We've got a rental firm that lends robot kits by the month to universities and robot-learning teams, and they want an arm of their own: a six-axis tabletop arm with a parallel-jaw gripper. Students drive it by remote control all day, crash it and send it back worn, so their workshop must be able to swap the fingers or the whole gripper within ten minutes using hex keys. Think 400 arms a year, used indoors on dry lab benches.

It should reach at least 650 mm from the base's centre to the grip point and open to 95 mm. Rated payload is 1.5 kg, held at full stretch for a few seconds at a time; most work is a few hundred grams, closer in. Each joint should manage 150°/s so it keeps up with a person's hand. The arm should weigh no more than 4 kg and fold into a case insert 600 long, 250 wide and 300 mm high. If the power goes while it's parked, it has to stay put without damage. Some customers add a 200 g camera on top of the hand or a handle under it, so give them threads for those and somewhere to run the camera lead. The benches have four M5 threads on a 52 mm square. The firm's controller box supplies 24 V through a slow 10 A fuse and talks CAN.

I'd like parts and assembly to stay under 2,500 euros. We have mills, lathes, sheet-metal and welding benches and a few printers, plus the usual outside suppliers for castings, extrusions, mouldings, rubber, gears, plating, motors and electronics.

## Design

**1. What full stretch asks of each joint**

The payload weighs 14.7 N. The arm's own weight is estimated, so the totals need a load test.

| Axis | Payload alone | With the arm's weight | Actuator, rated / peak |
|---|---|---|---|
| Shoulder | 14.7 N × 0.75 m = 11.0 N m | about 24 | 9 / 27 |
| Elbow | × 0.485 m = 7.1 | about 14 | 9 / 27 |
| Tilt | × 0.24 m = 3.5 | about 5.2 | 3 / 7 |
| Yaw, axis laid level | × 0.173 m = 2.5 | about 3.2 | 3 / 7 |
| Roll, load 50 mm off axis | 0.7 | 0.7 | 3 / 7 |

The waist motor carries no weight, but its bearing takes a tilting moment of up to about 27 N m, when the shoulder pulls at its peak.

**2. Seven bought actuators, one at each joint**

Motors in the base with belts would lighten the arm, but belts would have to cross several joints. Strain-wave units cost too much for a 2,500 euro arm. I take planetary servo actuators with driver and encoders inside, which turn the six axes at 180°/s:

- Three 40:1 units drive waist, shoulder and elbow. The 10:1 unit would fail at the elbow, where the payload alone asks 7.1 N m of its 7 N m peak.
- Four 10:1 units drive tilt, yaw, roll and gripper.
- The large unit is ordered with a crossed-roller output bearing for at least 40 N m of static tilt, because the waist hangs on it alone.

**3. A forearm that folds above the upper arm**

Folding the links side by side would widen the arm and twist its links. Instead the upper arm (264 mm) points back when parked and the forearm (245 mm) returns above it, cranked up by 60 mm. Parked, tilt and shoulder axes are 62.9 mm apart. Their plates have a 29 mm radius there and the upper arm's taper at 10°, which leaves 4.4 mm between them.

In the wrist, the yaw actuator stands upright and the roll actuator lies below it, with its rear 16.6 mm behind the yaw axis. That keeps the hand short.

**4. Forks instead of one-sided joints**

Shoulder, elbow and tilt each sit between two cheeks. One cheek is driven; the other rides on a 17 × 23 × 4 bearing. At shoulder and elbow this bearing is 58 mm from the output bearing. A 15 N sideways push at full reach, 11 N m, puts 11 / 0.058 = 190 N on it.

Two 4 mm dowels on a 27 mm circle carry the drive torque. At 27 N m each sees 1,000 N, or 80 MPa in shear, even if the screws slip.

**5. Links from milled plates**

A tube would need separate end fittings to reach the actuators' faces. Two 5 mm aluminium plates step outward over the actuators and run 28 mm apart between them, so the beam is 38 wide and 36 high. Two pinned webs close the upper arm to a box against twist. A hollow spacer ties the forearm. Pockets and windows save mass.

**6. A gripper that stays centred and can be pushed open**

A lead screw is slow and hard to push back in a crash. Fingers on simple pivots don't stay parallel. One 14-tooth pinion of module 1.25 drives two opposed racks, and both jaws run on one 9 mm rail.

- Travel is 47.5 mm a jaw. Open, the guide blocks reach 84.95 mm from the middle, which sets the 170 mm rail.
- The actuator's rated torque would give 171 N a jaw, too much for the guide blocks. Even 80 N would put up to 9.0 N m on a block, where 7.35 is allowed. The driver is limited to 1 N m: 1 / 0.00875 / 2 = 57 N.
- At the very fingertip that is 57 N × 0.08 m = 4.6 N m on a block. The rack pulls 6.4 mm below the block's middle, which makes it 4.9. With the jaws wide open, the teeth's sideways push twists the block by 1.0 more, and a 1.5 kg part held with one jaw below the other adds 0.8: 6.7 in all. That leaves under a tenth, so the driver's torque error must be measured.
- With friction of 0.5, two faces hold 57 N against the payload's 14.7 N.
- The finger's core sees about 15 MPa at its last key hole (57 N × 11 mm on 11.2 × 4.8 mm). Printed PA12 breaks near 48; notch and fatigue have to be worked out.

**7. Parking and power cuts**

Brakes on the lifting joints would add mass and cost. Without them, though, a power cut brings the raised arm and its load down on any hand below. So shoulder, elbow, tilt and yaw must get actuators with power-off brakes that hold their peak torque, and the gripper one for its 1 N m, or it lets the load go; the added mass, length and price have to be worked out, and the shoulder has only 3 N m to spare, 1.7 with a camera, plus what shorter links win back. The parked upper arm lies on a bar in the shoulder fork, the tilt actuator on a cradle and the wrist on a heel.

**8. Cables through the joints**

Outside loops at every joint would catch on things. At shoulder, elbow and tilt one jumper crosses the joint through the idler's 15 mm bore, which passes a plug 14.3 mm across its corners. Open loops remain at the waist and from the yaw cap to roll and gripper. Four clips on the links take a camera lead.

**9. Making it at 400 a year**

- **Milled 6061-T6, anodised:** plates, cheeks, brackets and saddles. Casting tools for so many different shapes would not pay back. Heads are sunk and inside corners rounded for the cutter.
- **Turned 6061-T6:** hubs, idler rings, spacer and roll adapter.
- **42CrMo4:** pinion, its hub and the racks.
- **Injection-moulded ABS:** link covers only, 1,600 and 800 a year, with draft and 1.8 mm walls.
- **Powder-printed PA12:** cable covers, clips, rests, guards and fingers, without tools.
- **Silicone:** fingertips, moulded over the fingers.
- **Bought:** actuators, rail and blocks, idler bearings, plugs, screws and dowels.

**10. Assembly and service**

1. Build the base round the waist actuator and add the fork floor.
2. Plug the crossing jumpers, then fit the idler hubs over them.
3. Close the upper arm round its webs and drives, and set it in the fork.
4. Lay the forearm on its rest, plug its jumper and close it.
5. Build the wrist aside and pin it between the tilt cheeks.
6. Build the gripper aside, plug in its lead, push it on the roll hub and fit four radial screws.
7. Fit the cable locks, caps and covers, zero the joints and load-test.

A finger comes off with three screws, the gripper with four and a plug.

**11. Check against the brief**

The model that follows has no brakes yet. No arm goes out before they are in and the rental firm has answered on the weight.

- **Payload 1.5 kg:** to be tested. Every joint stays under its peak, but the shoulder uses 24 of 27 N m and a 200 g camera 0.64 m out adds 1.3, so the controller keeps loaded moves at full stretch slow. Even the empty arm held level exceeds the shoulder's rated torque.
- **Reach 650 mm:** met, 769 mm (20 + 264 + 245 + 96.7 + 143.8).
- **Opening 95 mm:** met only nominally: 2 × 47.5 = 95 leaves nothing for the printed stops' tolerance, so the travel must grow, and the rail with it.
- **150°/s:** to be tested under load; the actuators are rated for 180°/s.
- **4 kg:** missed, about 4.2 kg by estimate. The actuators alone are 2.28 kg. Shorter links alone won't cure it: at about 1.5 g a millimetre, all 119 mm of spare reach would save 0.18 kg. Question to the rental firm: may the arm weigh 4.2 kg with the brakes on top?
- **Folded size:** met, about 530 × 181 × 264 mm of 600 × 250 × 300. The yaw actuator stands highest, so its brake may add 36 mm at most.
- **Parked without power:** not shown. The rests carry it only if elbow and links outweigh the wrist, gripper and camera ahead of the shoulder, which is still to be calculated. Anywhere else missed: without brakes the arm sinks.
- **Bench threads:** met, four 5.5 mm holes on a 52 mm square.
- **24 V and CAN:** met, with 24 V actuators and CAN drivers.
- **10 A fuse:** to be tested. All seven drives at rated load draw 9.4 A, but six axes stalled at peak would draw 12 A, so the controller slows moves and holds back the torque of stalled axes to keep within 10 A in all. The brakes need current to stay released, which comes on top: rated load leaves only 0.6 A for it, so that limit counts it in.
- **Camera, handle and lead:** threads met, M3 above and below the hand. The lead has clips on the links. Across the wrist it hangs free and can catch, so a guide must be added.
- **Ten-minute swap:** to be tested.
- **All-day use and crashes:** not shown. Motor heat over a day's work and crash loads on gears and guide blocks need sums, then tests.
- **Dry benches:** met, aluminium is anodised, and racks, pinion and screws are blackened. The rail is bare steel and needs a film of oil.
- **2,500 euros:** not costed, which must be done before release. Bought actuators and moulds for the covers only serve it; the brakes count against it.

Weak spots: the waist loop bends tightly near the end of its travel and is a wearing part. Jumpers through the idlers plug in under the hubs, so changing one means opening that joint. Apart from the parking rests the rotary axes have no hard stops, which must be added to save the cables, and the guide blocks rely on the driver's torque limit.

design.py (build123d, millimetres) builds the pieces and their assembly, and ends with product, the parts list, where each made piece names the folder of its shop programs. Its other words: bodies: what moves as one, the first standing still; joins: how the copies of a body hold; joints: a tree, each at 0 in the pose drawn; after: joints that move first; stops: copies that meet at the end of a range; couples: gears, screws, belts and cables; order: each copy with the way it comes from, and how far; show: about six seconds of the product at work; stands: false if it is held, hung or bolted down; mounted: what a wall, door or bench holds; yearly: how many are made in a year; spec: the ratings, loads, sizes and flows of such a product; drives: what moves each axis; tools: tool points with their payload; unit: two parts of one bought reducer or screw; harnesses: wires and cables with their ends, holds and runs, cut to length. Part 1 of 3:

FILE: design.py
"""Six-axis tabletop arm with a parallel rack-and-pinion gripper, parked with its jaws shut.

Forward is -y and the arm's left is +x. Side plates are built with X rearward, Y up and Z outward.
"""
from collections import defaultdict
from math import acos, cos, hypot, pi, radians, sin, tan

from build123d import *


# Axes
SHOULDER_AHEAD, SHOULDER_Z = 20, 103.5
UPPER_ARM, FOREARM, CRANK = 264, 245, 60
YAW_AHEAD, YAW_UP, ROLL_AHEAD = 67.75, 45.5, 28.95

# M3 screws and dowels
M3, TAP_DRILL, CLEAR = 3, 2.5, 3.4
HEAD_BORE, HEAD_H, SINK_D, NOTCH_W = 6, 3, 6.72, 6.6
THREAD_DEEP, RUNOUT = 7.5, 1.5  # blind threads
DOWEL, DOWEL_DRILL, DOWEL_IN, DOWEL_ANGLES = 4, 3.8, 4, (60, 240)
PIN_FLOAT = 0.2  # the second pin of a pair has this room in its slot, toward the first and away from it
FITTED_SHANK, FITTED_THREAD, FITTED_HEAD = 4, 5, 6  # shoulder screws, whose ground shank has the dowels' diameter
LEAD_IN, REAM_SHORT = 0.4, 0.6

# Servo actuators: six M3 on 27 at the output, six on 50 in front, four on 38 behind
LARGE_R, LARGE_L, SMALL_R, SMALL_L = 28.5, 51.75, 28, 44.5
FLANGE_D, FLANGE_PROUD, FLANGE_PCD, FLANGE_ANGLES = 35, 1, 27, range(30, 360, 60)
FRONT_PCD, FRONT_ANGLES = 50, range(0, 360, 60)
REAR_PCD, REAR_ANGLES = 38, range(45, 360, 90)
FLANGE_THREAD, FRONT_THREAD, REAR_THREAD = 6, 5.5, 5
FRONT_PINS, FRONT_PIN_IN = (165, 345), 3.4  # pin holes in the small actuator's front
REAR_PINS, REAR_PIN_IN, CASE_PIN = (90, 270), 4.5, 2.995  # pin holes in the rear cap, which an m6 pin is tapped into
PORT_Z, PORT_W, PORT_H = 8.7, 6, 3
FLANGE_ROOM, CENTRE_HOLE = 36, 19
CAP_H, SOCKET_Z, SOCKET_W, SOCKET_H = 6.5, 3.4, 15, 6.2
PLUG_W, PLUG_H, PLUG_IN, PLUG_GRIP, PLUG_PITCH, BOOT_L, BOOT_D = 13.4, 5, 7, 0.03, 2.7, 6, 5.6
SLEEVE_R, SLEEVE_BEND, SLEEVE_L = 5, 110, 12
MOTOR_Z, BOARD_Z = 24.5, 8.8  # from the rear face
FIRST_STAGE, SECOND_STAGE = (2.7, 10.8), (12, 12)  # sun and planet pitch circles, 10:1 and 4:1

# Base
FOOT, FOOT_T, FOOT_HOLES = 63, 4.5, 52
RING_T = 4.5
UPRIGHT_W, UPRIGHT_T, UPRIGHT_EDGE, POST_X, POST_Y = 32.5, 6.5, 2, 13.4, 27.8
LOCK_W, LOCK_H, LOCK_T, LOCK_SEAT, LOCK_EXIT = 28, 46, 7, 2.5, 29
LOCK_SCREWS = [(x, z) for x in (-11, 11) for z in (16.5, 43)]
POSTS = [(x, y) for x in (-POST_X, POST_X) for y in (-POST_Y, POST_Y)]
BASE_TOP = FOOT_T + LARGE_L
WAIST_Z = BASE_TOP + FLANGE_PROUD

# Forks and idlers
CHEEK_T, CHEEK_R, HUB_T, IDLER_T = 4.5, 18, 6, 7
BEARING_BORE, BEARING_OD, BEARING_W, BEARING_Z = 17, 23, 4, 7.6  # 6703
BEARING_CORNER = 0.2  # the largest radius that its rings clear at a shoulder
STUB_D, SEAT_D = BEARING_BORE + 0.012, BEARING_OD + 0.01  # m5 and H7
STUB_BORE, STUB_SHOULDER, STUB_END, MOUTH_R = 15, 18.6, 12, 1.2  # the bore passes a plug, 14.3 across its corners
CHANNEL_W, CHANNEL_DEEP, COIL_ROOM = 14, 5.8, 30  # the jumper's way in, and the room for its slack
RING_SEAT, RING_LIP, RING_RELIEF = 4.4, 21.4, 5  # the outer ring floats endwise, and takes up the fork's width
RING_L, IDLER_PCD = IDLER_T + FLANGE_PROUD + HUB_T - BEARING_Z, 28
SPIGOT_D, SPIGOT_L = CENTRE_HOLE - 0.03, 4  # centres the idler ring in its cheek
LARGE_HALF, SMALL_HALF = (LARGE_L + IDLER_T) / 2, (SMALL_L + IDLER_T) / 2
LARGE_FORK, SMALL_FORK = LARGE_HALF + FLANGE_PROUD + HUB_T, SMALL_HALF + FLANGE_PROUD + HUB_T
FLOOR_W, FLOOR_T, FLOOR_BOSS, FLOOR_SEAT = 45, 6, 4, 3
FLOOR_SCREWS = (-18.5, 0, 18.5)
FLOOR_PINS, PIN, PIN_L, PIN_OUT, PIN_DRILL, PIN_FIT = (-11, 11), 3, 10, 2.6, 2.8, 0.02
FLOOR_POCKET = 1  # depth
FLOOR_DOWN = SHOULDER_Z - WAIST_Z - FLOOR_BOSS - FLOOR_T / 2
BAR_W, BAR_T, BAR_ALONG, BAR_PITCH = 19, 6, 34, 12
SHOULDER_EARS = [(-12, 0), (0, -33), (40, -33), (12, 0)]
ELBOW_EARS = [(0, -12), (0, 12)]
TILT_EARS = [(-6, -10.4), (12, 0), (-2.8, 20)]
TILT_SLOT = ((-13.5, 20), (-26.7, 33.1))
EAR_R, EAR_T, DUCT_R, DUCT_H, DUCT_WALL = 3.5, 2, 9, 7.2, 1.2
EAR_WALL = 1  # between a screw's head and the duct
GUIDE_L, GUIDE_PITCH, GUIDE_DEEP, GUIDE_SEAT = 56, 40, 8, 2
SHOULDER_TRAVEL = 220  # all that the fork's floor leaves
SHOULDER_DUCT, GRIP_D = -64, 5
FINE_GRIP_D = 4  # pinches the elbow's thinner jumper

# Links
PLATE_T, LINK_HALF, LINK_H = 5, 14, 18
YOKE_R, YOKE_BORE, YOKE_ANGLES, TAPER = 29, 18.5, range(-120, 121, 60), 10
JOG_R, WINDOW_R, POCKET_DEEP = 6, 2.2, 3
UPPER_JOG, FORE_JOG, ELBOW_JOG = (32.5, 59), (33, 52.5), (38, 65.5)
JOG_SHIFT, ELBOW_INNER = 2, LARGE_FORK - PLATE_T
NODE, NODE_R, CRANK_L = FOREARM - CRANK, 20, hypot(CRANK, CRANK)
NODE_ANGLES = range(0, 360, 90)
NODE_DOWELS, NODE_DOWEL_OUT = (45, 225), 3
SPACER_D, SPACER_BORE, SPACER_THREAD, SPACER_WINDOW = 33, 21, 6.5, (15, 9)
UPPER_SCREWS = [(25.5, 21, LARGE_HALF), (127.5, 13, LINK_HALF)]  # along, up, out
WEB_SCREW = (64, 13, LINK_HALF)
WEB_T, WEB_NECK, WEB_PIN, WEB_POCKET, WEB_PLAY = 5.5, 6.5, 94, 4, 0.25
FORE_SCREWS = [(25.5, 21, SMALL_HALF), (169, 14, LINK_HALF)]
COVER_WALL, COVER_START, SEAM, DRAFT = 1.8, 15, 0.15, 0.75  # walls
COVER_FILLET = 1  # inside, between floor and walls
GATE_AT, GATE_ROOM, GATE_DEEP = (28.8, 12), 5, 0.8  # a cover's gate, and the side plate's recess over it
NUT_AF, NUT_H, NUT_UNDER, PAD_H = 5.5, 2.4, 2.4, 0.6
CLIP_PITCH, CLIP_FOOT = 21, 2
PILOT_DEEP = 3.5  # in diameters
UPPER_CLIP, FORE_CLIPS, FORE_SEAM = 77, (97, 156.5), 65
CRADLE_R, CRADLE_W, CRADLE_SEAT, CRADLE_HEAD, CRADLE_SCREW = 36, 44, 2, 4, (15.5, 18.4)
CRADLE_FROM, CRADLE_TO = 4, 24  # along the upper arm; the thin end stops at a land
LINK_ROOM = YOKE_R + PAD_H + 0.2

# Wrist
WALL_Y, WALL_T, WALL_H, WALL_SCREWS, WALL_GUIDE = 33.25, 6, 24, (3.5, 20), 6.5
RIM_HOLES, RIM_THREAD = (249, 291), 5  # spare threads in the yaw seat's rim
BRACKET_T, BRACKET_DISC, BRACKET_STEP, BRACKET_SEAT, BRACKET_FILLET = 5, 9.8, 4.2, 5.5, 4
BRACKET_FACE = SMALL_L + FLANGE_PROUD - ROLL_AHEAD
REST_W, REST_T, REST_PITCH, REST_SEAT = 33, 8, 24, 3.5
REST_SWING = 42.5  # about the yaw axis: the heel's corners pass under the forearm with the hand tilted right down
YAW_CAP_H, YAW_CAP_SEAT, YAW_DUCT_H, YAW_DUCT_W, YAW_SPLIT = 9.5, 6, 7, 18.5, 7
ROLL_HUB_D, ROLL_HUB_T, ROLL_PLAY, ADAPTER_T, ADAPTER_FLOOR, ADAPTER_HOLE = 45, 7, 0.06, 10.5, 3, 19  # hub and floor
ADAPTER_SEAT = 1.2
RADIAL_ANGLES, RADIAL_Z, RADIAL_SEAT, ROLL_CLOCK = (60, 120, 240, 300), 3.7, 24.7, -60
TILT_SCREWS = [(WALL_Y - YAW_AHEAD, YAW_UP + FLANGE_PROUD - down) for down in WALL_SCREWS]

# Gripper; rail and blocks to the MGN9C pattern
SADDLE, SADDLE_T, HORN_H, HORN_FROM = 56, 3, 7, 18.5
BACK_W, BACK_T, SPINE_H, PADDLE_L, PADDLE_W = 50, 3, 11, 25, 36
RAIL_L, RAIL_W, RAIL_H, RAIL_PITCH, RAIL_SINK, RAIL_SCREWS = 170, 9, 6.5, 20, 3.5, (-70, -30, 30, 70)
DATUM, BACK_WINDOW, SADDLE_HOLE = 1.2, 42, 31.6  # edges that rail and blocks are pushed against, and openings
BACK_PIN_IN = 1.7
BLOCK_L, BLOCK_W, BLOCK_TOP, BLOCK_HOLES, BLOCK_THREAD = 28.9, 20, 10, (10, 15), 3
MODULE, TEETH, SHIFT, BACKLASH, PRESSURE = 1.25, 14, 0.2, 0.06, 20
PINION_W, PINION_HEX, PINION_SEAT, PINION_FLANGE, PINION_COLLAR = 8, 7, 5, 4, 4.5
HEX_PLAY = 0.1  # across the flats, taken off the hub
COLLAR_D, PINION_RECESS, PINION_HUB_L = 14, 9.5, PINION_COLLAR + PINION_SEAT - 0.2
RACK_T, RACK_REACH, RACK_BACK, RACK_TAB, RACK_SCREW_Y, RACK_GAPS = 3, 77, 17.4, 22.5, 18, range(-8, 14)
RACK_LINE = MODULE * (TEETH / 2 + SHIFT)
CARRIAGE_W, CARRIAGE_T, CARRIAGE_TOP, CARRIAGE_LOW, LEG_FROM, LEG_L = 25, 5.5, 21.5, 15.3, 14.3, 10.5
JAW_X, JAW_TRAVEL, COLUMN, ROW = 23, 47.5, 7, 12.5
GUARD_L, GUARD_W, GUARD_H, GUARD_END, GUARD_BACK, GUARD_FLOOR, GUARD_WALL = 33, 56, 21, 5.5, 2.5, 6.5, 2.8
GUARD_SCREW_Z, GUARD_SEAT = 7, 3.8
RACK_TAIL, STOP_FROM, STOP_TOP = 13.5, 6.5, 11.5  # the open jaw's rack stops on a ledge in the guard
FINGER_FOOT, FINGER_OUT, FINGER_HALF, TIP_FROM, TAIL_FROM, CORE_END, FINGER_L = 4.4, 36, 29.5, 36, 22, 61, 69
FINGER_SCREWS = [(JAW_X + COLUMN, ROW), (JAW_X + COLUMN, -ROW), (JAW_X - COLUMN, 0)]
TIP_KEYS, TIP_KEY_D = [(y, 50 + 4 * k) for k in range(3) for y in (3.6 - 0.7 * k, 1.4 * k - 7.8)], 1.6  # across, along
TAIL_KEYS, TAIL_KEY_D = (-12, 7), 2.4
GRIP_LIMIT = 1  # N m, stored in the gripper's driver

UP = (Align.CENTER, Align.CENTER, Align.MIN)
DOWN = (Align.CENTER, Align.CENTER, Align.MAX)
FLIP = Rot(180, 0, 0)
LOCK_GRIP, SHOULDER_GRIP, ELBOW_GRIP = Pos(LOCK_W / 2 - 2, LOCK_EXIT), Rot(0, 0, SHOULDER_DUCT) * Pos(40, 0), Pos(34, 0)
YAW_GRIPS = [Pos(14, -4.8), Pos(-14, -4.8) * Rot(0, 0, 180)]


def polar(r, angle):
    return r * cos(radians(angle)), r * sin(radians(angle))


def circle_of(d, angles, z=0, turn=0):
    """Places on a bolt circle."""
    return [Pos(*polar(d / 2, a + turn), z) for a in angles]


def facing(origin, way):
    """A place on a face whose outward normal is way."""
    return Location(Plane(origin, z_dir=way))


def from_below(places):
    return [at * FLIP for at in places]


def drill(places, d, depth):
    with Locations(*places):
        Cylinder(d / 2, depth, align=DOWN, mode=Mode.SUBTRACT)


def tap(places, depth=THREAD_DEEP):
    drill(places, M3, depth)
    drill(places, TAP_DRILL, depth + RUNOUT)


def counterbore(places, through, deep=HEAD_H):
    drill(places, CLEAR, through)
    drill(places, HEAD_BORE, deep)


def countersink(places, through):
    drill(places, CLEAR, through)
    with Locations(*places):
        Cone(CLEAR / 2, SINK_D / 2, (SINK_D - CLEAR) / 2, align=DOWN, mode=Mode.SUBTRACT)


def hole_and_slot(places, pin, depth, play=PIN_FIT):
    """For two pins: a reamed hole with that play centres the piece, and a slot that points at it clocks the piece"""
    hole, other = places
    drill([hole], pin + play, depth)
    mouth = Plane(other.position, x_dir=other.position - hole.position, z_dir=other.z_axis.direction)
    extrude(mouth * slot((-PIN_FLOAT, 0), (PIN_FLOAT, 0), pin + PIN_FIT), depth, dir=-mouth.z_dir, mode=Mode.SUBTRACT)


def dowel_holes(z, depth, turn=0, blind=False, angles=DOWEL_ANGLES, along=0):
    """The hole and the slot that set a piece on an output flange or on the forearm's spacer, entered from below."""
    places = from_below([Pos(along, 0) * at for at in circle_of(FLANGE_PCD, angles, z, turn)])
    hole_and_slot(places, DOWEL, depth, play=0)
    if blind:
        drill(places, DOWEL_DRILL, depth + REAM_SHORT)
    with Locations(*places):
        Cone(DOWEL / 2, DOWEL / 2 + 0.3, 0.3, align=DOWN, mode=Mode.SUBTRACT)


def pin_holes(places, depth):
    """The blind hole and slot for a pair of pins"""
    hole_and_slot(places, PIN, depth)
    drill(places, PIN_DRILL, depth + REAM_SHORT)


def edge_holes(places, d, drilled, depth):
    """Reamed holes in an edge, which end in the drill's point"""
    drill(places, d, depth)
    drill(places, drilled, depth + REAM_SHORT)
    with Locations(*places), Locations((0, 0, -depth - REAM_SHORT)):
        Cone(0, drilled / 2, 0.3 * drilled, align=DOWN, mode=Mode.SUBTRACT)


def rounded(points, r=0):
    """A polygon with its corners rounded."""
    if sum(a[0] * b[1] - a[1] * b[0] for a, b in zip(points, points[1:] + points[:1])) < 0:
        points = points[::-1]
    with BuildSketch() as s:
        Polygon(*points, align=None)
        if r:
            fillet(s.vertices(), r)
    return s.sketch


def both_sides(points):
    """Half an outline, completed about the X axis."""
    return points + [(x, -y) for x, y in reversed(points) if y]


def belt(*wheels):
    """The outline that wraps circles (x, y, r), listed anticlockwise."""
    with BuildSketch() as s:
        corners = []
        for (x0, y0, r0), (x1, y1, r1) in zip(wheels, wheels[1:] + wheels[:1]):
            run = Vector(x1 - x0, y1 - y0)
            out = run.normalized().rotate(Axis.Z, -acos((r0 - r1) / run.length) * 180 / pi)
            corners.append((Vector(x0, y0) + out * r0, Vector(x1, y1) + out * r1))
        with BuildLine():
            for (a, b), (c, _) in zip(corners, corners[1:] + corners[:1]):
                Line(a, b)
                TangentArc(b, c, tangent=b - a)
        make_face()
    return s.sketch


def slot(a, b, width):
    return belt((*a, width / 2), (*b, width / 2))


def turned(points):
    """Revolves a section (r, z) about Z."""
    revolve(Plane.XZ * rounded(points), Axis.Z)


def pocket(sketch, top, deep):
    extrude(Plane.XY.offset(top) * sketch, deep, dir=(0, 0, -1), mode=Mode.SUBTRACT)


def head_notch(angle):
    """The seat of a screw on an actuator's front circle, open to the rim."""
    return slot(polar(FRONT_PCD / 2, angle), polar(FRONT_PCD / 2 + 10, angle), NOTCH_W)


# ---------------------------------------------------------------- Servo actuator (bought)
# Its origin is the middle of the rear face, and Z points to the output.
# The waist's output bearing carries the whole arm: the large actuator is ordered with crossed rollers, for 40 N m of static tilt at least

def make_actuator_housing(r, length):
    with BuildPart() as p:
        gear_room = [(13.5, MOTOR_Z + 9), (21, MOTOR_Z + 9)] if length == SMALL_L else [(13.5, length - 15), (21, length - 15)]
        turned([(17.8, length), (r - 0.3, length), (r, length - 0.3), (r, CAP_H + 0.2), (r - 0.2, CAP_H), (26, CAP_H),
                (26, MOTOR_Z + 7.5), (14.5, MOTOR_Z + 7.5), (14.5, MOTOR_Z - 7), (5.5, MOTOR_Z - 7), (5.5, MOTOR_Z - 4),
                (13.5, MOTOR_Z - 4), *gear_room, (21, length - 6), (22, length - 6), (22, length - 1), (17.8, length - 1)])
        for z in (11.5, length - 4.5):
            revolve(Plane.XZ * rounded([(r - 0.25, z), (r + 0.25, z - 0.5), (r + 0.25, z + 0.5)]), Axis.Z, mode=Mode.SUBTRACT)
        drill(circle_of(FRONT_PCD, FRONT_ANGLES, length), M3, FRONT_THREAD)
        if length == SMALL_L:
            drill(circle_of(FRONT_PCD, FRONT_PINS, length), CASE_PIN, FRONT_PIN_IN)
        # Case screws in their notches, the set-up ports, and two flush screws in the side
        with Locations((0, 0, length - 2.5)), PolarLocations(r - 1.9, 6, 30):
            Box(4.4, 4.4, 2.5, align=UP, mode=Mode.SUBTRACT)
            Cylinder(1.7, 2, align=UP)
        with Locations((0, 0, PORT_Z)):
            with PolarLocations(r, 6):
                Box(3, PORT_W, PORT_H, mode=Mode.SUBTRACT)
            with PolarLocations(r - 1.2, 2):
                Box(1.4, PORT_W - 1.4, PORT_H - 1)
                Box(1.4, PORT_W - 2.4, PORT_H - 2, align=(Align.MIN, Align.CENTER, Align.CENTER), mode=Mode.SUBTRACT)
        flush = [Rot(0, 0, a) * facing((r, 0, 20), (1, 0, 0)) for a in (81, 99)]
        drill(flush, 3.8, 0.3)
        drill(flush, 1.5, 1.2)
    return p.part


def make_actuator_cap(r):
    with BuildPart() as p:
        turned([(0, 0), (r - 0.3, 0), (r, 0.3), (r, CAP_H - 0.2), (r - 0.2, CAP_H), (26, CAP_H), (26, 1.5), (0, 1.5)])
        with Locations(*circle_of(REAR_PCD, [*REAR_ANGLES, *REAR_PINS])):
            Cylinder(3.2, CAP_H, align=UP)
        drill(from_below(circle_of(REAR_PCD, REAR_PINS)), CASE_PIN, REAR_PIN_IN)
        drill(from_below(circle_of(REAR_PCD, REAR_ANGLES)), M3, REAR_THREAD)
        with PolarLocations(r, 2):
            Box(19, SOCKET_W, CAP_H, align=UP, mode=Mode.SUBTRACT)
    return p.part


def make_actuator_driver(r):
    """Driver board with two encoder chips, controller, six transistors and two XT30 2+2 sockets"""
    with BuildPart() as p:
        with Locations((0, 0, BOARD_Z)):
            Cylinder(26, 1.6, align=UP)
            Box(7, 7, 1, align=DOWN)
            with GridLocations(7, 24, 3, 2):
                Box(5, 6, 1, align=DOWN)
        with Locations((0, 0, BOARD_Z + 1.6), (0, 11, BOARD_Z + 1.6)):
            Box(4, 4, 1, align=UP)
        with Locations((0, 0, SOCKET_Z)):
            with PolarLocations(r - 5.2, 2):
                Box(8, SOCKET_W, SOCKET_H)
            with PolarLocations(r - 8.2, 2):
                Box(2, 12, BOARD_Z - SOCKET_Z, align=UP)
            with PolarLocations(r, 2):
                Box(2 * PLUG_IN, PLUG_W - PLUG_GRIP, PLUG_H - PLUG_GRIP, mode=Mode.SUBTRACT)
    return p.part


def make_actuator_stator():
    """43 x 10 stack with 24 wound teeth"""
    with BuildPart() as p:
        with Locations((0, 0, MOTOR_Z)):
            Cylinder(16, 10)
            Cylinder(14.5, 10, mode=Mode.SUBTRACT)
            with PolarLocations(18.6, 24):
                Box(5.6, 3.6, 13)
    return p.part


def make_actuator_rotor(length):
    """Bell with 28 magnets, shaft, first sun and encoder magnet"""
    sun = FIRST_STAGE[0] / 2 - 0.05
    with BuildPart() as p:
        turned([(0, MOTOR_Z - 12), (3, MOTOR_Z - 12), (3, MOTOR_Z - 9.5), (25.4, MOTOR_Z - 9.5), (25.4, MOTOR_Z + 5.5),
                (23.8, MOTOR_Z + 5.5), (23.8, MOTOR_Z - 8), (3.2, MOTOR_Z - 8), (3.2, MOTOR_Z - 7.05), (2.48, MOTOR_Z - 7.05),
                (2.48, MOTOR_Z - 3.5), (sun, MOTOR_Z - 3.5), (sun, length - 2), (0, length - 2)])
        with Locations((0, 0, MOTOR_Z)), PolarLocations(23, 28):
            Box(2, 4, 10)
    return p.part


def make_actuator_ring_gear(stage, outside, z):
    with BuildPart() as p:
        with Locations((0, 0, z)):
            Cylinder(outside / 2, 7)
            Cylinder(stage[0] / 2 + stage[1] + 0.1, 7, mode=Mode.SUBTRACT)
    return p.part


def make_actuator_bearing(bore, outside, width, z, rollers=False):
    middle, depth = (bore + outside) / 4, (outside - bore) / 2
    corners, turn = (4, 0) if rollers else (8, 22.5)
    with BuildPart() as p:
        with BuildSketch(Plane.XZ), Locations((middle, z + width / 2)):
            Rectangle(depth, width)
            Rectangle(depth * 0.4, width, mode=Mode.SUBTRACT)
            RegularPolygon(depth * 0.32, corners, rotation=turn)
        revolve(axis=Axis.Z)
    return p.part


def planets(stage, z):
    with Locations((0, 0, z)), PolarLocations(sum(stage) / 2, 3):
        Cylinder(stage[1] / 2 - 0.1, 6)
        Cylinder(1.5, 4.5, align=UP)


def make_actuator_carrier():
    """First planet carrier of the two-stage unit, with the second sun"""
    with BuildPart() as p:
        sun = SECOND_STAGE[0] / 2 - 0.05
        turned([(FIRST_STAGE[0] / 2, MOTOR_Z + 4), (12, MOTOR_Z + 4), (12, LARGE_L - 15), (sun, LARGE_L - 15),
                (sun, LARGE_L - 7.1), (FIRST_STAGE[0] / 2, LARGE_L - 7.1)])
        planets(FIRST_STAGE, MOTOR_Z)
    return p.part


def make_actuator_output(length):
    """Output flange, which is the last planet carrier."""
    face, rim, bore = length + FLANGE_PROUD, FLANGE_D / 2 - 0.02, FIRST_STAGE[0] / 2
    with BuildPart() as p:
        back = [(12, length - 7), (12, MOTOR_Z + 4), (bore, MOTOR_Z + 4)] if length == SMALL_L else [(bore, length - 7)]
        turned([(bore, face - 4), (6, face - 4), (6, face), (rim, face), (rim, length - 6.05), (18.5, length - 6.05), (18.5, length - 7), *back])
        planets(*((FIRST_STAGE, MOTOR_Z) if length == SMALL_L else (SECOND_STAGE, length - 11)))
        drill(circle_of(FLANGE_PCD, FLANGE_ANGLES, face), M3, FLANGE_THREAD)
        drill(circle_of(FLANGE_PCD, DOWEL_ANGLES, face), DOWEL, DOWEL_IN)
    return p.part


def make_plug(bend, boot=BOOT_L):
    """XT30 2+2 plug whose four potted wires turn by bend degrees. Without a boot an angled one passes an idler. X points out of the socket."""
    radius = plug_radius(bend)
    with BuildPart() as p:
        Box(PLUG_IN, PLUG_W, PLUG_H, align=(Align.MAX, Align.CENTER, Align.CENTER))
        with BuildSketch(Plane.YZ), GridLocations(PLUG_PITCH, 0, 4, 1):
            Circle(1.6)
        if bend:
            revolve(axis=Axis((0, 0, radius), (0, -bend, 0)), revolution_arc=abs(bend))
        else:
            extrude(amount=1)
        if boot:
            with BuildSketch(plug_boot(bend)):
                RectangleRounded(12, 3.8, 1.6)
            with BuildSketch(plug_boot(bend).offset(boot)):
                RectangleRounded(BOOT_D, BOOT_D, 2.6)
            loft(ruled=True)
    return p.part


SLEEVE_PIVOT = Pos(1 + BOOT_L, -SLEEVE_R)
SLEEVE = Plane(SLEEVE_PIVOT * Rot(0, 0, -SLEEVE_BEND) * Pos(0, SLEEVE_R) * Location(Plane.YZ))


def make_side_plug():
    """A straight plug whose boot is shrunk on round a sideways bend."""
    with BuildPart() as p:
        add(make_plug(0))
        with BuildSketch(plug_boot(0).offset(BOOT_L)):
            Circle(BOOT_D / 2 + 0.2)
        revolve(axis=Axis(SLEEVE_PIVOT.position, (0, 0, -1)), revolution_arc=SLEEVE_BEND)
        with BuildSketch(SLEEVE):
            Circle(BOOT_D / 2 + 0.2)
        extrude(amount=SLEEVE_L)
    return p.part


def plug_radius(bend):
    return {0: 0, 90: 3.4, -180: -(SOCKET_Z + CHANNEL_DEEP / 2) / 2}[bend]


def plug_boot(bend):
    radius, (c, s) = plug_radius(bend), polar(1, bend)
    return Plane((radius * s if bend else 1, 0, radius * (1 - c)), x_dir=(0, 1, 0), z_dir=(c, 0, s))


PLUG_OUTLETS = {"Straight": plug_boot(0).offset(BOOT_L), "Angled": plug_boot(90).offset(BOOT_L), "Short": plug_boot(90),
                "Return": plug_boot(-180).offset(BOOT_L), "Side": SLEEVE.offset(SLEEVE_L)}


# ---------------------------------------------------------------- Base

def make_base_foot():
    with BuildPart() as p:
        with BuildSketch():
            RectangleRounded(FOOT, FOOT, 5)
            with GridLocations(FOOT_HOLES, FOOT_HOLES, 2, 2):
                Circle(5.5 / 2, mode=Mode.SUBTRACT)  # M5 table screws
            Circle(13, mode=Mode.SUBTRACT)
        extrude(amount=FOOT_T)
        countersink(from_below(circle_of(REAR_PCD, REAR_ANGLES) + [Pos(*at) for at in POSTS]), FOOT_T)
    return p.part


def make_base_upright():
    """X across, Y up from the table, Z out of its outer face."""
    with BuildPart() as p:
        with BuildSketch(Plane.XZ.offset(-BASE_TOP)) as plan:
            Rectangle(UPRIGHT_W, UPRIGHT_T, align=(Align.CENTER, Align.MAX))
            fillet(plan.vertices().group_by(Axis.Y)[-1], UPRIGHT_EDGE)
            with Locations((0, -FOOT / 2)):
                Circle(LARGE_R + 0.2, mode=Mode.SUBTRACT)
        extrude(amount=LARGE_L)
        pocket(rounded([(0, 32.5), (10.5, 50), (10.5, 65), (-10.5, 65), (-10.5, 50)], WINDOW_R), 0, UPRIGHT_T)
        pocket(rounded([(0, 27.5), (8, 18), (8, -5), (-8, -5), (-8, 18)], WINDOW_R), 0, UPRIGHT_T)
        for side in (1, -1):
            pocket(rounded([(side * 2.5, 30), (side * 11.5, 19.5), (side * 11.5, 41)], WINDOW_R), 0, UPRIGHT_T)
        drill([Pos(*at) for at in LOCK_SCREWS], M3, UPRIGHT_T)
        tap([facing((x, y, POST_Y - FOOT / 2), (0, way, 0)) for x in (-POST_X, POST_X) for y, way in ((FOOT_T, -1), (BASE_TOP, 1))])
    return p.part


def make_base_top_plate():
    with BuildPart() as p:
        with BuildSketch() as s:
            Circle(YOKE_R)
            Rectangle(UPRIGHT_W, FOOT)
            fillet(s.vertices().filter_by(lambda v: abs(v.Y) > 1), 2)
            Circle(FLANGE_ROOM / 2, mode=Mode.SUBTRACT)
        extrude(amount=RING_T)
        for angle in (30, 150, 210, 330):
            pocket(head_notch(angle), RING_T, HEAD_H)
        with BuildSketch(Plane.XY.offset(RING_T)), GridLocations(2 * POST_X + 5.4, 2 * POST_Y + 5.4, 2, 2):
            RectangleRounded(12, 12, NOTCH_W / 2)
        extrude(amount=-HEAD_H, mode=Mode.SUBTRACT)
        drill(circle_of(FRONT_PCD, FRONT_ANGLES, RING_T, 90) + [Pos(*at, RING_T) for at in POSTS], CLEAR, RING_T)
        drill(circle_of(FRONT_PCD, (90, 270), RING_T), HEAD_BORE, HEAD_H)
    return p.part


def make_cable_lock():
    with BuildPart() as p:
        with BuildSketch(), Locations((0, LOCK_H / 2 + 0.8)):
            RectangleRounded(LOCK_W, LOCK_H, 2.5)
        extrude(amount=LOCK_T)
        chamfer(p.edges().group_by(Axis.Z)[-1], 1)
        way = [(-6.6, 4), (6.6, 4), (6.6, 21), (11.5, LOCK_EXIT - 3), (20, LOCK_EXIT - 3), (20, LOCK_EXIT + 3), (-6.6, LOCK_EXIT + 3)]
        pocket(rounded(way, 2), LOCK_T - 1.2, LOCK_T)
        add(cable_grip(LOCK_GRIP, GRIP_D, LOCK_T - 1))
        pocket(slot((LOCK_W / 2 + 2.2, LOCK_EXIT), (LOCK_W, LOCK_EXIT), 7), LOCK_T, LOCK_T)
        for x, y in LOCK_SCREWS:
            top = y + 3.1 if y < LOCK_EXIT else y + 10
            inner = x - 3.1 if x > 0 else x + 3.1
            pocket(rounded([(inner, y - 3.1), (2 * x, y - 3.1), (2 * x, top), (inner, top)], 3), LOCK_T, LOCK_T - LOCK_SEAT)
        drill([Pos(*at, LOCK_T) for at in LOCK_SCREWS], CLEAR, LOCK_T)
    return p.part


# ---------------------------------------------------------------- Forks

BAR = Rot(0, 0, TAPER) * Pos(BAR_ALONG, -LINK_ROOM - BAR_T / 2)
BAR_SCREWS = [(BAR * Pos(side * BAR_PITCH / 2, 0)).position for side in (-1, 1)]
CHEEK_SCREWS = [(SHOULDER_AHEAD + y, -FLOOR_DOWN) for y in FLOOR_SCREWS]


def floor_edge(ys):
    return [facing((side * LARGE_FORK, y, FLOOR_BOSS + FLOOR_T / 2), (side, 0, 0)) for side in (1, -1) for y in ys]


def make_fork_floor():
    top = FLOOR_BOSS + FLOOR_T
    with BuildPart() as p:
        Cylinder(FLANGE_D / 2, FLOOR_BOSS, align=UP)
        with Locations((0, 0, FLOOR_BOSS)):
            Box(2 * LARGE_FORK, FLOOR_W, FLOOR_T, align=UP)
        with BuildSketch(Plane.XY.offset(top)) as s:
            with GridLocations(0, 21, 1, 2):
                Rectangle(51, 18)
            Circle(FLANGE_D / 2, mode=Mode.SUBTRACT)
            Rectangle(20, FLOOR_W, mode=Mode.SUBTRACT)
            fillet(s.vertices(), WINDOW_R)
        extrude(amount=-FLOOR_POCKET, mode=Mode.SUBTRACT)
        drill([Pos(0, 0, top)], CENTRE_HOLE, top)
        counterbore(circle_of(FLANGE_PCD, FLANGE_ANGLES, top, 90), top, top - FLOOR_SEAT)
        dowel_holes(0, DOWEL_IN + 0.5, 90, blind=True)
        tap(floor_edge(FLOOR_SCREWS))
        edge_holes(floor_edge(FLOOR_PINS), PIN - PIN_FIT, PIN_DRILL, PIN_L - PIN_OUT)
    return p.part


def hub_holes(pcd, top, turn=0):
    drill([Pos(0, 0, top)], CENTRE_HOLE, CHEEK_T)
    counterbore(circle_of(pcd, FLANGE_ANGLES, top, turn), CHEEK_T)


def driven(cheek):
    """The right cheek of a fork: mirrored, with holes for the flange's dowels."""
    with BuildPart() as p:
        add(cheek)
        mirror(about=Plane.XZ, mode=Mode.REPLACE)
        dowel_holes(0, 2.5, blind=True)
    return p.part


def shoulder_cheek(pcd):
    low, lobe = -FLOOR_DOWN - 3.9, BAR_SCREWS[1]
    with BuildPart() as p:
        extrude(belt((0, 0, CHEEK_R), (SHOULDER_AHEAD - 21, low + 2, 2), (SHOULDER_AHEAD + 21, low + 2, 2), (lobe.X, lobe.Y, 4)), CHEEK_T)
        pocket(rounded([(1.5, -17.5), (10, -14.5), (15.8, -8.5), (31.5, -24), (29, -27), (4.5, -27)], WINDOW_R), CHEEK_T, 2.5)
        pocket(slot((SHOULDER_AHEAD - 7, -32), (SHOULDER_AHEAD + 7, -32), 6.5), CHEEK_T, CHEEK_T)
        hub_holes(pcd, CHEEK_T)
        counterbore([Pos(*at, CHEEK_T) for at in CHEEK_SCREWS] + [Pos(at.X, at.Y, CHEEK_T) for at in BAR_SCREWS], CHEEK_T)
        drill([Pos(*at, CHEEK_T) for at in SHOULDER_EARS], M3, CHEEK_T)
        pin_holes(from_below([Pos(SHOULDER_AHEAD + y, -FLOOR_DOWN) for y in FLOOR_PINS]), PIN_OUT + 0.2)
    return p.part


def make_shoulder_cheek_left():
    return shoulder_cheek(IDLER_PCD)


def make_shoulder_cheek_right():
    return driven(shoulder_cheek(FLANGE_PCD))


def make_rest_bar():
    """Ties the shoulder cheeks, and carries the upper arm when the power is off."""
    with BuildPart() as p:
        Box(BAR_W, BAR_T, 2 * LARGE_FORK)
        tap([facing((x, 0, side * LARGE_FORK), (0, 0, side)) for side in (1, -1) for x in (-BAR_PITCH / 2, BAR_PITCH / 2)])
        tap([facing((BAR_W / 2, 0, side * GUIDE_PITCH / 2), (1, 0, 0)) for side in (1, -1)])
    return p.part


def make_cable_guide():
    with BuildPart() as p:
        with BuildSketch():
            RectangleRounded(GUIDE_L, BAR_T, 2)
        extrude(amount=GUIDE_SEAT)
        with BuildSketch(Plane.XZ) as arch:
            Rectangle(GUIDE_PITCH - 6.4, GUIDE_DEEP, align=(Align.CENTER, Align.MIN))
            fillet(arch.vertices().group_by(Axis.Y)[-1], 3)
        extrude(amount=BAR_T / 2, both=True)
        with BuildSketch(Plane.XZ):
            RectangleRounded(GUIDE_PITCH - 11, 2 * GUIDE_DEEP - 4.2, 1.5)
        extrude(amount=BAR_T, both=True, mode=Mode.SUBTRACT)
        drill([Pos(side * GUIDE_PITCH / 2, 0, GUIDE_SEAT) for side in (1, -1)], CLEAR, GUIDE_SEAT)
    return p.part


def disc(d, bore, thickness):
    """The section of a turned ring with all four edges chamfered."""
    with BuildSketch(Plane.XZ) as s:
        with Locations((bore / 2, 0)):
            Rectangle((d - bore) / 2, thickness, align=Align.MIN)
        chamfer(s.vertices(), LEAD_IN)
    return s.sketch


def make_drive_hub():
    with BuildPart() as p:
        revolve(disc(FLANGE_D, CENTRE_HOLE, HUB_T), Axis.Z)
        drill(circle_of(FLANGE_PCD, FLANGE_ANGLES, HUB_T), CLEAR, HUB_T)
        dowel_holes(0, HUB_T)
    return p.part


def idler_channel():
    return rounded(both_sides([(-8, CHANNEL_W / 2), (-36, CHANNEL_W / 2)]))


def round_mouth(part, z):
    """Rounds the end of an idler's bore that the jumper bends over."""
    fillet(part.edges().filter_by(GeomType.CIRCLE).filter_by_position(Axis.Z, z - 0.01, z + 0.01).sort_by(SortBy.RADIUS)[0], MOUTH_R)


def make_idler_hub():
    """Pinned and screwed to an actuator's rear: carries the link's left plate and the idler bearing, and houses the jumper's slack."""
    stub, bore, end, room = STUB_D / 2, STUB_BORE / 2, STUB_END, COIL_ROOM / 2
    with BuildPart() as p:
        turned([(room + LEAD_IN, 0), (SMALL_R - LEAD_IN, 0), (SMALL_R, LEAD_IN), (SMALL_R, IDLER_T - LEAD_IN), (SMALL_R - LEAD_IN, IDLER_T),
                (STUB_SHOULDER / 2, IDLER_T), (STUB_SHOULDER / 2, BEARING_Z), (stub, BEARING_Z), (stub, end - LEAD_IN), (stub - LEAD_IN, end),
                (bore + LEAD_IN, end), (bore, end - LEAD_IN), (bore, CHANNEL_DEEP), (room, CHANNEL_DEEP), (room, LEAD_IN)])
        round_mouth(p, CHANNEL_DEEP)
        pocket(idler_channel(), CHANNEL_DEEP, CHANNEL_DEEP)
        counterbore(circle_of(REAR_PCD, REAR_ANGLES, IDLER_T), IDLER_T)
        hole_and_slot(circle_of(REAR_PCD, REAR_PINS, IDLER_T), PIN, IDLER_T)
        drill(circle_of(FRONT_PCD, YOKE_ANGLES, IDLER_T), M3, IDLER_T)
    return p.part


def make_idler_ring():
    seat, lip, rim, spigot, bore, end = SEAT_D / 2, RING_LIP / 2, FLANGE_D / 2, SPIGOT_D / 2, STUB_BORE / 2, RING_L + SPIGOT_L
    with BuildPart() as p:
        turned([(seat + LEAD_IN, 0), (rim - LEAD_IN, 0), (rim, LEAD_IN), (rim, RING_L), (spigot, RING_L), (spigot, end - LEAD_IN),
                (spigot - LEAD_IN, end), (bore, end), (bore, RING_RELIEF + LEAD_IN), (bore + LEAD_IN, RING_RELIEF), (lip, RING_RELIEF),
                (lip, RING_SEAT), (seat, RING_SEAT), (seat, LEAD_IN)])
        round_mouth(p, end)
        drill(circle_of(IDLER_PCD, FLANGE_ANGLES, RING_L), M3, RING_L)
    return p.part


def cable_grip(at, d, height=DUCT_H):
    """A rib across a cable's way, which runs along X there, with a notch that pinches the sleeve"""
    with BuildPart() as p:
        with BuildSketch(Plane(at * Location(Plane.YZ))):
            Rectangle(12, height, align=(Align.CENTER, Align.MIN))
            SlotOverall(2 * d, d, rotation=90, mode=Mode.SUBTRACT)
        extrude(amount=2, both=True)
    return p.part


def cheek_cover(flange, ears, end, end_r, cut=None, pinch=None):
    """A flange with a duct that leads the cable from the joint's axis to end; cut opens the duct there."""
    with BuildPart(mode=Mode.PRIVATE) as room:
        extrude(belt((0, 0, DUCT_R - DUCT_WALL), (*end, end_r - DUCT_WALL)), DUCT_H - DUCT_WALL)
        chamfer(room.edges().group_by(Axis.Z)[-1], 2)
        drill([Pos(*at, DUCT_H) for at in ears], HEAD_BORE + 2 * EAR_WALL, DUCT_H)
        if cut:
            add(cable_grip(*pinch), mode=Mode.SUBTRACT)
    with BuildPart() as p:
        extrude(belt((0, 0, DUCT_R), (*end, end_r)), DUCT_H)
        chamfer(p.edges().group_by(Axis.Z)[-1], 2.7)
        extrude(flange, EAR_T)
        add(room.part, mode=Mode.SUBTRACT)
        counterbore([Pos(*at, DUCT_H) for at in ears], DUCT_H, DUCT_H - EAR_T)
        if cut:
            split(bisect_by=cut)
    return p.part


def make_shoulder_cable_cover():
    flange = belt(*[(*at, EAR_R) for at in SHOULDER_EARS[:2]], (SHOULDER_AHEAD, -37, 8), *[(*at, EAR_R) for at in SHOULDER_EARS[2:]], (0, 0, 10))
    return cheek_cover(flange, SHOULDER_EARS, polar(55, SHOULDER_DUCT), 5, Plane((0, -41.5, 0), z_dir=(0, 1, 0)), (SHOULDER_GRIP, GRIP_D))


def duct_section(half, height, bevel):
    return rounded([(-half, -3), (half, -3), (half, height - bevel), (half - bevel, height), (bevel - half, height), (-half, height - bevel)])


def make_elbow_cable_cover():
    """Its hood follows the cheek down the crank."""
    flange = belt((0, 0, 10), (*ELBOW_EARS[0], EAR_R), (42, 0, 7), (*ELBOW_EARS[1], EAR_R))
    start, knee, end = ELBOW_JOG[0] - 1, ELBOW_JOG[0] + 4, ELBOW_JOG[1] - 3
    slope = (ELBOW_INNER - LINK_HALF) / (ELBOW_JOG[1] - ELBOW_JOG[0])
    stations = [Pos(x, 0, -slope * max(x - knee, 0)) * Location(Plane.YZ) for x in (start, knee, end)]
    with BuildPart() as p:
        loft([at * duct_section(5.6, DUCT_H, 2.7) for at in stations], ruled=True)
        loft([at * duct_section(5.6 - DUCT_WALL, DUCT_H - DUCT_WALL, 2) for at in stations], ruled=True, mode=Mode.SUBTRACT)
        cheek = Pos(0.3, 0, -ELBOW_INNER - CHEEK_T) * outer_face(ELBOW_JOG, ELBOW_INNER, CHEEK_T, CRANK_L)
        extrude(cheek, DUCT_R, both=True, mode=Mode.SUBTRACT)
        add(cheek_cover(flange, ELBOW_EARS, (44, 0), 5, Plane((start, 0, 0), z_dir=(-1, 0, 0)), (ELBOW_GRIP, FINE_GRIP_D)))
    return p.part


def make_tilt_cable_cover():
    flange = belt(*[(*at, EAR_R) for at in TILT_EARS[1:]], (*TILT_SLOT[1], 6.4), (*TILT_EARS[0], EAR_R + 2))
    return cheek_cover(flange, TILT_EARS, TILT_SLOT[1], 6)


def make_hub_cap():
    ears = SHOULDER_EARS[::3]
    with BuildPart() as p:
        Cylinder(CENTRE_HOLE / 2 + 0.5, EAR_T, align=UP)
        extrude(slot(*ears, 2 * EAR_R), EAR_T)
        Cylinder(CENTRE_HOLE / 2 - 0.25, 1.5, align=DOWN)  # pilot
        chamfer(p.edges().group_by(Axis.Z)[0], LEAD_IN)
        drill([Pos(*at, EAR_T) for at in ears], CLEAR, EAR_T)
    return p.part


# ---------------------------------------------------------------- Links

def link_outline(end):
    """Side view of a link from a joint's axis to end: round the actuator, tapering to the beam."""
    tangent = polar(YOKE_R, 90 - TAPER)
    waist = tangent[0] + (tangent[1] - LINK_H) / tan(radians(TAPER))
    with BuildSketch() as s:
        with BuildLine():
            Polyline(*both_sides([tangent, (waist, LINK_H), (end, LINK_H)]))
            ThreePointArc((tangent[0], -tangent[1]), (-YOKE_R, 0), tangent)
        make_face()
    return s.sketch


def under_jog(jog, high, low, end):
    """Plan of all that lies inside a face which steps from high to low between the two places of jog."""
    with BuildSketch(Plane.XZ) as s:
        add(rounded([(-40, high), (jog[0], high), (jog[1], low), (end + 40, low), (end + 40, -5), (-40, -5)]))
        fillet(s.vertices().filter_by(lambda v: 0 < v.X < end), JOG_R)
    return s.sketch


def outer_face(jog, wide, thickness, end):
    """A plate's outer face steps further along than its inner one, so that the slope keeps its full thickness."""
    return under_jog([x + JOG_SHIFT for x in jog], wide + thickness, LINK_HALF + thickness, end)


def jogged(outline, jog, wide, thickness, end):
    extrude(outline, wide + thickness, dir=(0, 0, 1))
    extrude(outer_face(jog, wide, thickness, end), 40, both=True, mode=Mode.INTERSECT)
    extrude(under_jog(jog, wide, LINK_HALF, end), 40, both=True, mode=Mode.SUBTRACT)


def yoke_outline(end):
    """A link plate's outline, with the open yoke that lies on the actuator's face."""
    with BuildSketch() as s:
        add(link_outline(end))
        Circle(YOKE_BORE, mode=Mode.SUBTRACT)
        add(rounded(both_sides([(0, 0), polar(80, YOKE_ANGLES[-1])])), mode=Mode.SUBTRACT)
        with Locations(*circle_of(YOKE_R + YOKE_BORE, YOKE_ANGLES[::4])):
            Circle((YOKE_R - YOKE_BORE) / 2)
    return s.sketch


def yoke_features(wide, cover_screws):
    top = wide + PLATE_T
    with BuildSketch() as arcs:
        for angle in (-90, -30, 30, 90):
            with BuildLine(mode=Mode.PRIVATE):
                arc = CenterArc((0, 0), 23.5, angle - 13, 26)
            SlotArc(arc, 6.5)
    pocket(arcs.sketch, top, POCKET_DEEP)
    counterbore(circle_of(FRONT_PCD, YOKE_ANGLES, top), PLATE_T)
    counterbore([Pos(x, side * y, z + PLATE_T + 1) for x, y, z in cover_screws for side in (1, -1)], PLATE_T + 1, HEAD_H + 1)


def gate_recess(wide, *covers):
    """Room in a plate's inner face for the vestige of each cover's gate, so that the cover seats flat."""
    drill(from_below([at * Pos(*GATE_AT, wide - 1) for at in covers]), GATE_ROOM, GATE_DEEP + 1)


def make_upper_arm_plate():
    middle, top = UPPER_ARM / 2, LARGE_HALF + PLATE_T
    with BuildPart() as p:
        jogged(yoke_outline(middle), UPPER_JOG, LARGE_HALF, PLATE_T, middle)
        yoke_features(LARGE_HALF, UPPER_SCREWS + [WEB_SCREW])
        for window in ([(45, 0), (35, 15)], [(49.3, 0), (57, 10)]):
            pocket(rounded(both_sides(window), WINDOW_R), top, top)
        for panel in ([(63, 8.5), (71, 8.5), (79.5, 0)], [(84.5, 0), (99.5, 15), (119.8, 15), (middle - 1.5, 4.3)]):
            pocket(rounded(both_sides(panel), WINDOW_R), LINK_HALF + PLATE_T, POCKET_DEEP)
        for side in (1, -1):
            pocket(rounded([(36.8, side * 18.7), (56.2, side * 15.2), (47, side * 2.5)], WINDOW_R), top, top)
            pocket(rounded([(69.5, side * 15), (94.5, side * 15), (82, side * 2.5)], WINDOW_R), LINK_HALF + PLATE_T, POCKET_DEEP)
        mirror(about=Plane.YZ.offset(middle))
        for side in (1, -1):
            pin_holes(from_below([Pos(x, side * WEB_SCREW[1], LINK_HALF) for x in (WEB_PIN, UPPER_ARM - WEB_PIN)]), PIN_OUT + 0.2)
        gate_recess(LARGE_HALF, Location(), Pos(UPPER_ARM, 0) * Rot(0, 0, 180))
    return p.part


def web_plan():
    """X along the upper arm, Y across: lugs that reach the side plates, and necks that pass the covers' bosses."""
    x = WEB_SCREW[0]
    half = [(x - 3.2, LINK_HALF), (x + 4, LINK_HALF), (UPPER_CLIP - 5, WEB_NECK), (UPPER_CLIP + 5, WEB_NECK),
            (WEB_PIN - 5, LINK_HALF), (WEB_PIN + 5, LINK_HALF), (UPPER_ARM / 2 - 12, WEB_NECK)]
    with BuildSketch() as s:
        add(rounded(both_sides(half + [(UPPER_ARM - along, across) for along, across in reversed(half)])))
        fillet(s.vertices().filter_by(lambda v: abs(v.Y) < LINK_HALF - 1), 3.2)
    return s.sketch


def web_edge(x):
    return [facing((along, side * LINK_HALF, 0), (0, side, 0)) for side in (1, -1) for along in (x, UPPER_ARM - x)]

def make_upper_arm_web():
    """One above and one below, pinned and screwed between the side plates, close the upper arm to a box"""
    with BuildPart() as p:
        extrude(web_plan(), WEB_T / 2, both=True)
        bay = rounded(both_sides([(WEB_PIN + 4, 11), (WEB_PIN + 22, 4.6)]), 3.2)
        for panel in (bay, bay.mirror(Plane.YZ.offset(UPPER_ARM / 2))):
            pocket(panel, WEB_T / 2, WEB_POCKET)
        tap(web_edge(WEB_SCREW[0]))
        edge_holes(web_edge(WEB_PIN), PIN - PIN_FIT, PIN_DRILL, PIN_L - PIN_OUT)
    return p.part


def make_forearm_plate():
    top, beam = SMALL_HALF + PLATE_T, LINK_HALF + PLATE_T
    with BuildSketch() as outline:
        add(yoke_outline(NODE))
        with Locations((NODE, 0)):
            Circle(LINK_H)
    with BuildPart() as p:
        jogged(outline.sketch, FORE_JOG, SMALL_HALF, PLATE_T, NODE)
        yoke_features(SMALL_HALF, FORE_SCREWS)
        gate_recess(SMALL_HALF, Location())
        pocket(rounded(both_sides([(43, 0), (35, 10)]), WINDOW_R), top, top)
        pocket(slot((48, -2), (48, 2), 5), top, top)
        for side in (1, -1):
            pocket(rounded([(35, side * 20), (51, side * 17.3), (44, side * 4)], WINDOW_R), top, top)
        pocket(rounded(both_sides([(56.5, 14.5), (164.5, 14.5)]), 3.2), beam, POCKET_DEEP)
        drill([Pos(NODE, 0, beam)], CENTRE_HOLE, PLATE_T)
        drill([Pos(NODE, 0) * at for at in circle_of(FLANGE_PCD, NODE_ANGLES, beam)], CLEAR, PLATE_T)
        dowel_holes(LINK_HALF, PLATE_T, angles=NODE_DOWELS, along=NODE)
    return p.part


def spacer_window():
    with BuildSketch(Plane.YZ) as s, Locations((0, LINK_HALF)):
        RectangleRounded(*SPACER_WINDOW, 3.2)
    return s.sketch


def spacer_ends(angles):
    """Places on the spacer's left end, then on its right."""
    return [Pos(0, 0, LINK_HALF) * side * at for side in (Location(), FLIP) for at in circle_of(FLANGE_PCD, angles, LINK_HALF)]


def make_forearm_spacer():
    """Ties the forearm's plates and the elbow's cheeks together; the jumper leaves by its window"""
    with BuildPart() as p:
        revolve(disc(SPACER_D, SPACER_BORE, 2 * LINK_HALF), Axis.Z)
        extrude(spacer_window(), SPACER_D, dir=(-1, 0, 0), mode=Mode.SUBTRACT)
        tap(spacer_ends(NODE_ANGLES), SPACER_THREAD)
        drill(spacer_ends(NODE_DOWELS), DOWEL - PIN_FIT, DOWEL_IN)
        drill(spacer_ends(NODE_DOWELS), DOWEL_DRILL, DOWEL_IN + REAM_SHORT)
    return p.part


def edge_place(x, z, side):
    """A place on a link's upper (1) or lower (-1) face, with X along the link and Z out of the face."""
    slope = (YOKE_R - x * sin(radians(TAPER))) / cos(radians(TAPER))
    y, lean = (slope, TAPER) if slope > LINK_H + 1 else (LINK_H, 0)
    return Location(Plane((x, side * y, z), x_dir=(*polar(1, -side * lean), 0), z_dir=(*polar(1, side * (90 - lean)), 0)))


def pilot_place(x, z, side):
    """The same place with Z square to the link, as the mould's slide is drawn."""
    return facing(edge_place(x, z, side).position, (0, side, 0))


def cover_openings(screws, pilots, side):
    """Nut slots, and pilot holes (x, z, d) for thread-forming screws, in a cover's upper or lower face."""
    half = NUT_AF / 2 + 0.1
    nest = [(0, -3.3), (half, -1.65), (half + 0.15, 9), (-half - 0.15, 9), (-half, -1.65)]
    with BuildPart() as p:
        for x, y, z in screws:
            extrude(Plane.XY.offset(z - NUT_UNDER) * rounded([(x + u, side * (y + v)) for u, v in nest]), NUT_H + 0.3, dir=(0, 0, -1))
        for x, z, d in pilots:
            with Locations(pilot_place(x, z, side) * Pos(0, 0, 1)):
                Cylinder(d / 2, PILOT_DEEP * d + 1, align=DOWN)
    return p.part


def link_cover(outline, jog, wide, end, screws, slots, pilots):
    """A moulded channel that lies against a side plate and meets its twin on the link's centre line. Its own screws have nuts in their slots."""
    lean = tan(radians(DRAFT)) * wide
    with BuildSketch() as inside:
        add(outline)
        offset(amount=-COVER_WALL, kind=Kind.INTERSECTION)
    with BuildPart() as room:
        extrude(inside.sketch, wide, dir=(0, 0, 1), taper=DRAFT)
        extrude(under_jog(jog, wide - COVER_WALL, LINK_HALF - COVER_WALL, end), 40, both=True, mode=Mode.INTERSECT)
        floor = room.faces().filter_by(lambda f: f.normal_at().Z > 0.5)
        fillet([e for e in floor.edges() if sum(e in f.edges() for f in floor) == 1], COVER_FILLET)
        for side in (1, -1):
            for x, y, z in screws:
                with BuildSketch(Pos(x, side * y, z)):
                    RectangleRounded(9.6, 9.6, 2)
                extrude(amount=-7, taper=DRAFT, mode=Mode.SUBTRACT)
            for x, z, d in pilots:
                with BuildSketch(Pos(edge_place(x, wide, side).position)):
                    RectangleRounded(2.5 * d, 2 * PILOT_DEEP * d, 1.5)
                extrude(amount=z - 1.2 * d - wide, taper=DRAFT, mode=Mode.SUBTRACT)
    with BuildPart() as p:
        extrude(outline, wide, dir=(0, 0, 1))
        with BuildSketch(*[edge_place(x, z - 3.6, side) for x, _, z in slots for side in (1, -1)]):
            RectangleRounded(11, 6, 1.5)
        extrude(amount=PAD_H, dir=(0, 1, 0), both=True)
        extrude(under_jog(jog, wide, LINK_HALF, end), 40, both=True, mode=Mode.INTERSECT)
        add(room.part, mode=Mode.SUBTRACT)
        ends = [(COVER_START + lean, SEAM), (end - lean, SEAM), (end, wide + 1), (COVER_START, wide + 1)]
        extrude(Plane.XZ * rounded(ends), 40, both=True, mode=Mode.INTERSECT)
        Cone(LARGE_R + 0.2 + lean, LARGE_R + 0.2, wide, align=UP, mode=Mode.SUBTRACT)
        for side in (1, -1):
            add(cover_openings(slots, pilots, side), mode=Mode.SUBTRACT)
            drill([Pos(x, side * y, z) for x, y, z in screws], CLEAR, 7)
    return p.part


CRADLE_X = (Rot(0, 0, -TAPER) * Pos(CRADLE_SCREW[0], YOKE_R)).position.X
CRADLE_SEATS = [pilot_place(CRADLE_X, side * CRADLE_SCREW[1], 1) * Pos(0, 0, CRADLE_SEAT) for side in (1, -1)]


def upper_arm_cover_form():
    pilots = [(UPPER_CLIP, CLIP_PITCH / 2, 2.3), (CRADLE_X, CRADLE_SCREW[1], 1.6)]
    return link_outline(UPPER_ARM / 2 + 10), UPPER_JOG, LARGE_HALF, UPPER_ARM / 2, UPPER_SCREWS, UPPER_SCREWS + [WEB_SCREW], pilots


def forearm_cover_form():
    with BuildSketch() as outline:
        add(link_outline(NODE))
        with Locations((NODE, 0)):
            Circle(NODE_R)
    return outline.sketch, FORE_JOG, SMALL_HALF, NODE + NODE_R + 1, FORE_SCREWS, FORE_SCREWS, [(x, CLIP_PITCH / 2, 2.3) for x in FORE_CLIPS]


def make_upper_arm_cover():
    with BuildPart() as p:
        add(link_cover(*upper_arm_cover_form()))
        with BuildSketch(Plane.XY.offset(LINK_HALF)):  # windows for the webs' lugs
            for x, length in ((WEB_SCREW[0] + 1, 9.4), (WEB_PIN + 2.2, 19)):
                with Locations((x, 0)), GridLocations(0, 2 * WEB_SCREW[1], 1, 2):
                    Rectangle(length, WEB_T + 2 * WEB_PLAY)
        extrude(amount=COVER_WALL + COVER_FILLET, both=True, mode=Mode.SUBTRACT)
    return p.part


def forearm_seams():
    return [rounded([(FORE_SEAM, side * (LINK_H - 0.4)), (FORE_SEAM - 0.8, side * (LINK_H + 0.4)), (FORE_SEAM + 0.8, side * (LINK_H + 0.4))]) for side in (1, -1)]


def make_forearm_cover():
    with BuildPart() as p:
        add(link_cover(*forearm_cover_form()))
        with Locations((NODE, 0, LINK_HALF)):
            room = SPACER_D / 2 + WEB_PLAY
            Cone(room + tan(radians(DRAFT)) * LINK_HALF, room, LINK_HALF, align=DOWN, mode=Mode.SUBTRACT)
        for seam in forearm_seams():
            pocket(seam, SMALL_HALF, SMALL_HALF)
    return p.part


def make_cable_clip():
    with BuildPart() as p:
        extrude(slot((0, -CLIP_PITCH / 2), (0, CLIP_PITCH / 2), 7), CLIP_FOOT)
        with BuildSketch(Plane.YZ) as arch:
            Rectangle(11, 8, align=(Align.CENTER, Align.MIN))
            chamfer(arch.vertices().group_by(Axis.Y)[-1], 2)
        extrude(amount=3.5, both=True)
        with BuildSketch(Plane.YZ):
            SlotOverall(12.6, 7, rotation=90)
        extrude(amount=4, both=True, mode=Mode.SUBTRACT)
        drill([Pos(0, side * CLIP_PITCH / 2, CLIP_FOOT) for side in (1, -1)], 3.2, CLIP_FOOT)
    return p.part


def make_forearm_rest():
    """Cradle for the tilt actuator when parked; its tail is cut short to pass the fork floor"""
    with BuildPart() as p:
        with BuildSketch():
            Circle(CRADLE_R)
            add(rounded([(CRADLE_FROM, 0), (CRADLE_TO, 0), (CRADLE_TO, 40), (CRADLE_FROM, 40)]), mode=Mode.INTERSECT)
            add(link_outline(UPPER_ARM / 2), mode=Mode.SUBTRACT)
            with Locations((UPPER_ARM - FOREARM, CRANK)):
                Circle(SMALL_R + 0.2, mode=Mode.SUBTRACT)
        extrude(amount=CRADLE_W / 2, both=True)
        drill(CRADLE_SEATS, 2.4, 3)
        with Locations(*[at.position - (CRADLE_HEAD / 2 + 0.5, 0, 0) for at in CRADLE_SEATS]):
            Box(8, 8, 8, align=(Align.MIN, Align.MIN, Align.CENTER), mode=Mode.SUBTRACT)
        with Locations(*CRADLE_SEATS):
            Cone(0, CRADLE_HEAD / 2, CRADLE_HEAD / 2, align=DOWN, mode=Mode.SUBTRACT)
    return p.part


def elbow_cheek(pcd, dowel_turn):
    top, centre = ELBOW_INNER + CHEEK_T, sum(ELBOW_JOG) / 2
    with BuildPart() as p:
        jogged(slot((0, 0), (CRANK_L, 0), 2 * CHEEK_R), ELBOW_JOG, ELBOW_INNER, CHEEK_T, CRANK_L)
        for side in (1, -1):
            pocket(slot((20, side * 11), (30, side * 11), 9), top, 2.5)
            pocket(rounded(both_sides([(centre + side * 2.4, 0), (centre + side * 11.5, 11)]), WINDOW_R), top, top)
            pocket(rounded([(centre - 9, side * 14), (centre + 9, side * 14), (centre, side * 3)], WINDOW_R), top, top)
        hub_holes(pcd, top, 90)
        drill([Pos(*at, top) for at in ELBOW_EARS], M3, CHEEK_T)
        node = Pos(CRANK_L, 0, LINK_HALF + CHEEK_T)
        drill([node], CENTRE_HOLE, CHEEK_T)
        counterbore([node * at for at in circle_of(FLANGE_PCD, NODE_ANGLES, 0, 45)], CHEEK_T)
        dowel_holes(LINK_HALF, NODE_DOWEL_OUT + 0.1, dowel_turn, blind=True, angles=NODE_DOWELS, along=CRANK_L)
    return p.part


def make_elbow_cheek():
    with BuildPart() as p:
        add(elbow_cheek(FLANGE_PCD, 135))
        dowel_holes(ELBOW_INNER, 2.5, 90, blind=True)
    return p.part


def make_elbow_idler_cheek():
    return elbow_cheek(IDLER_PCD, -135)
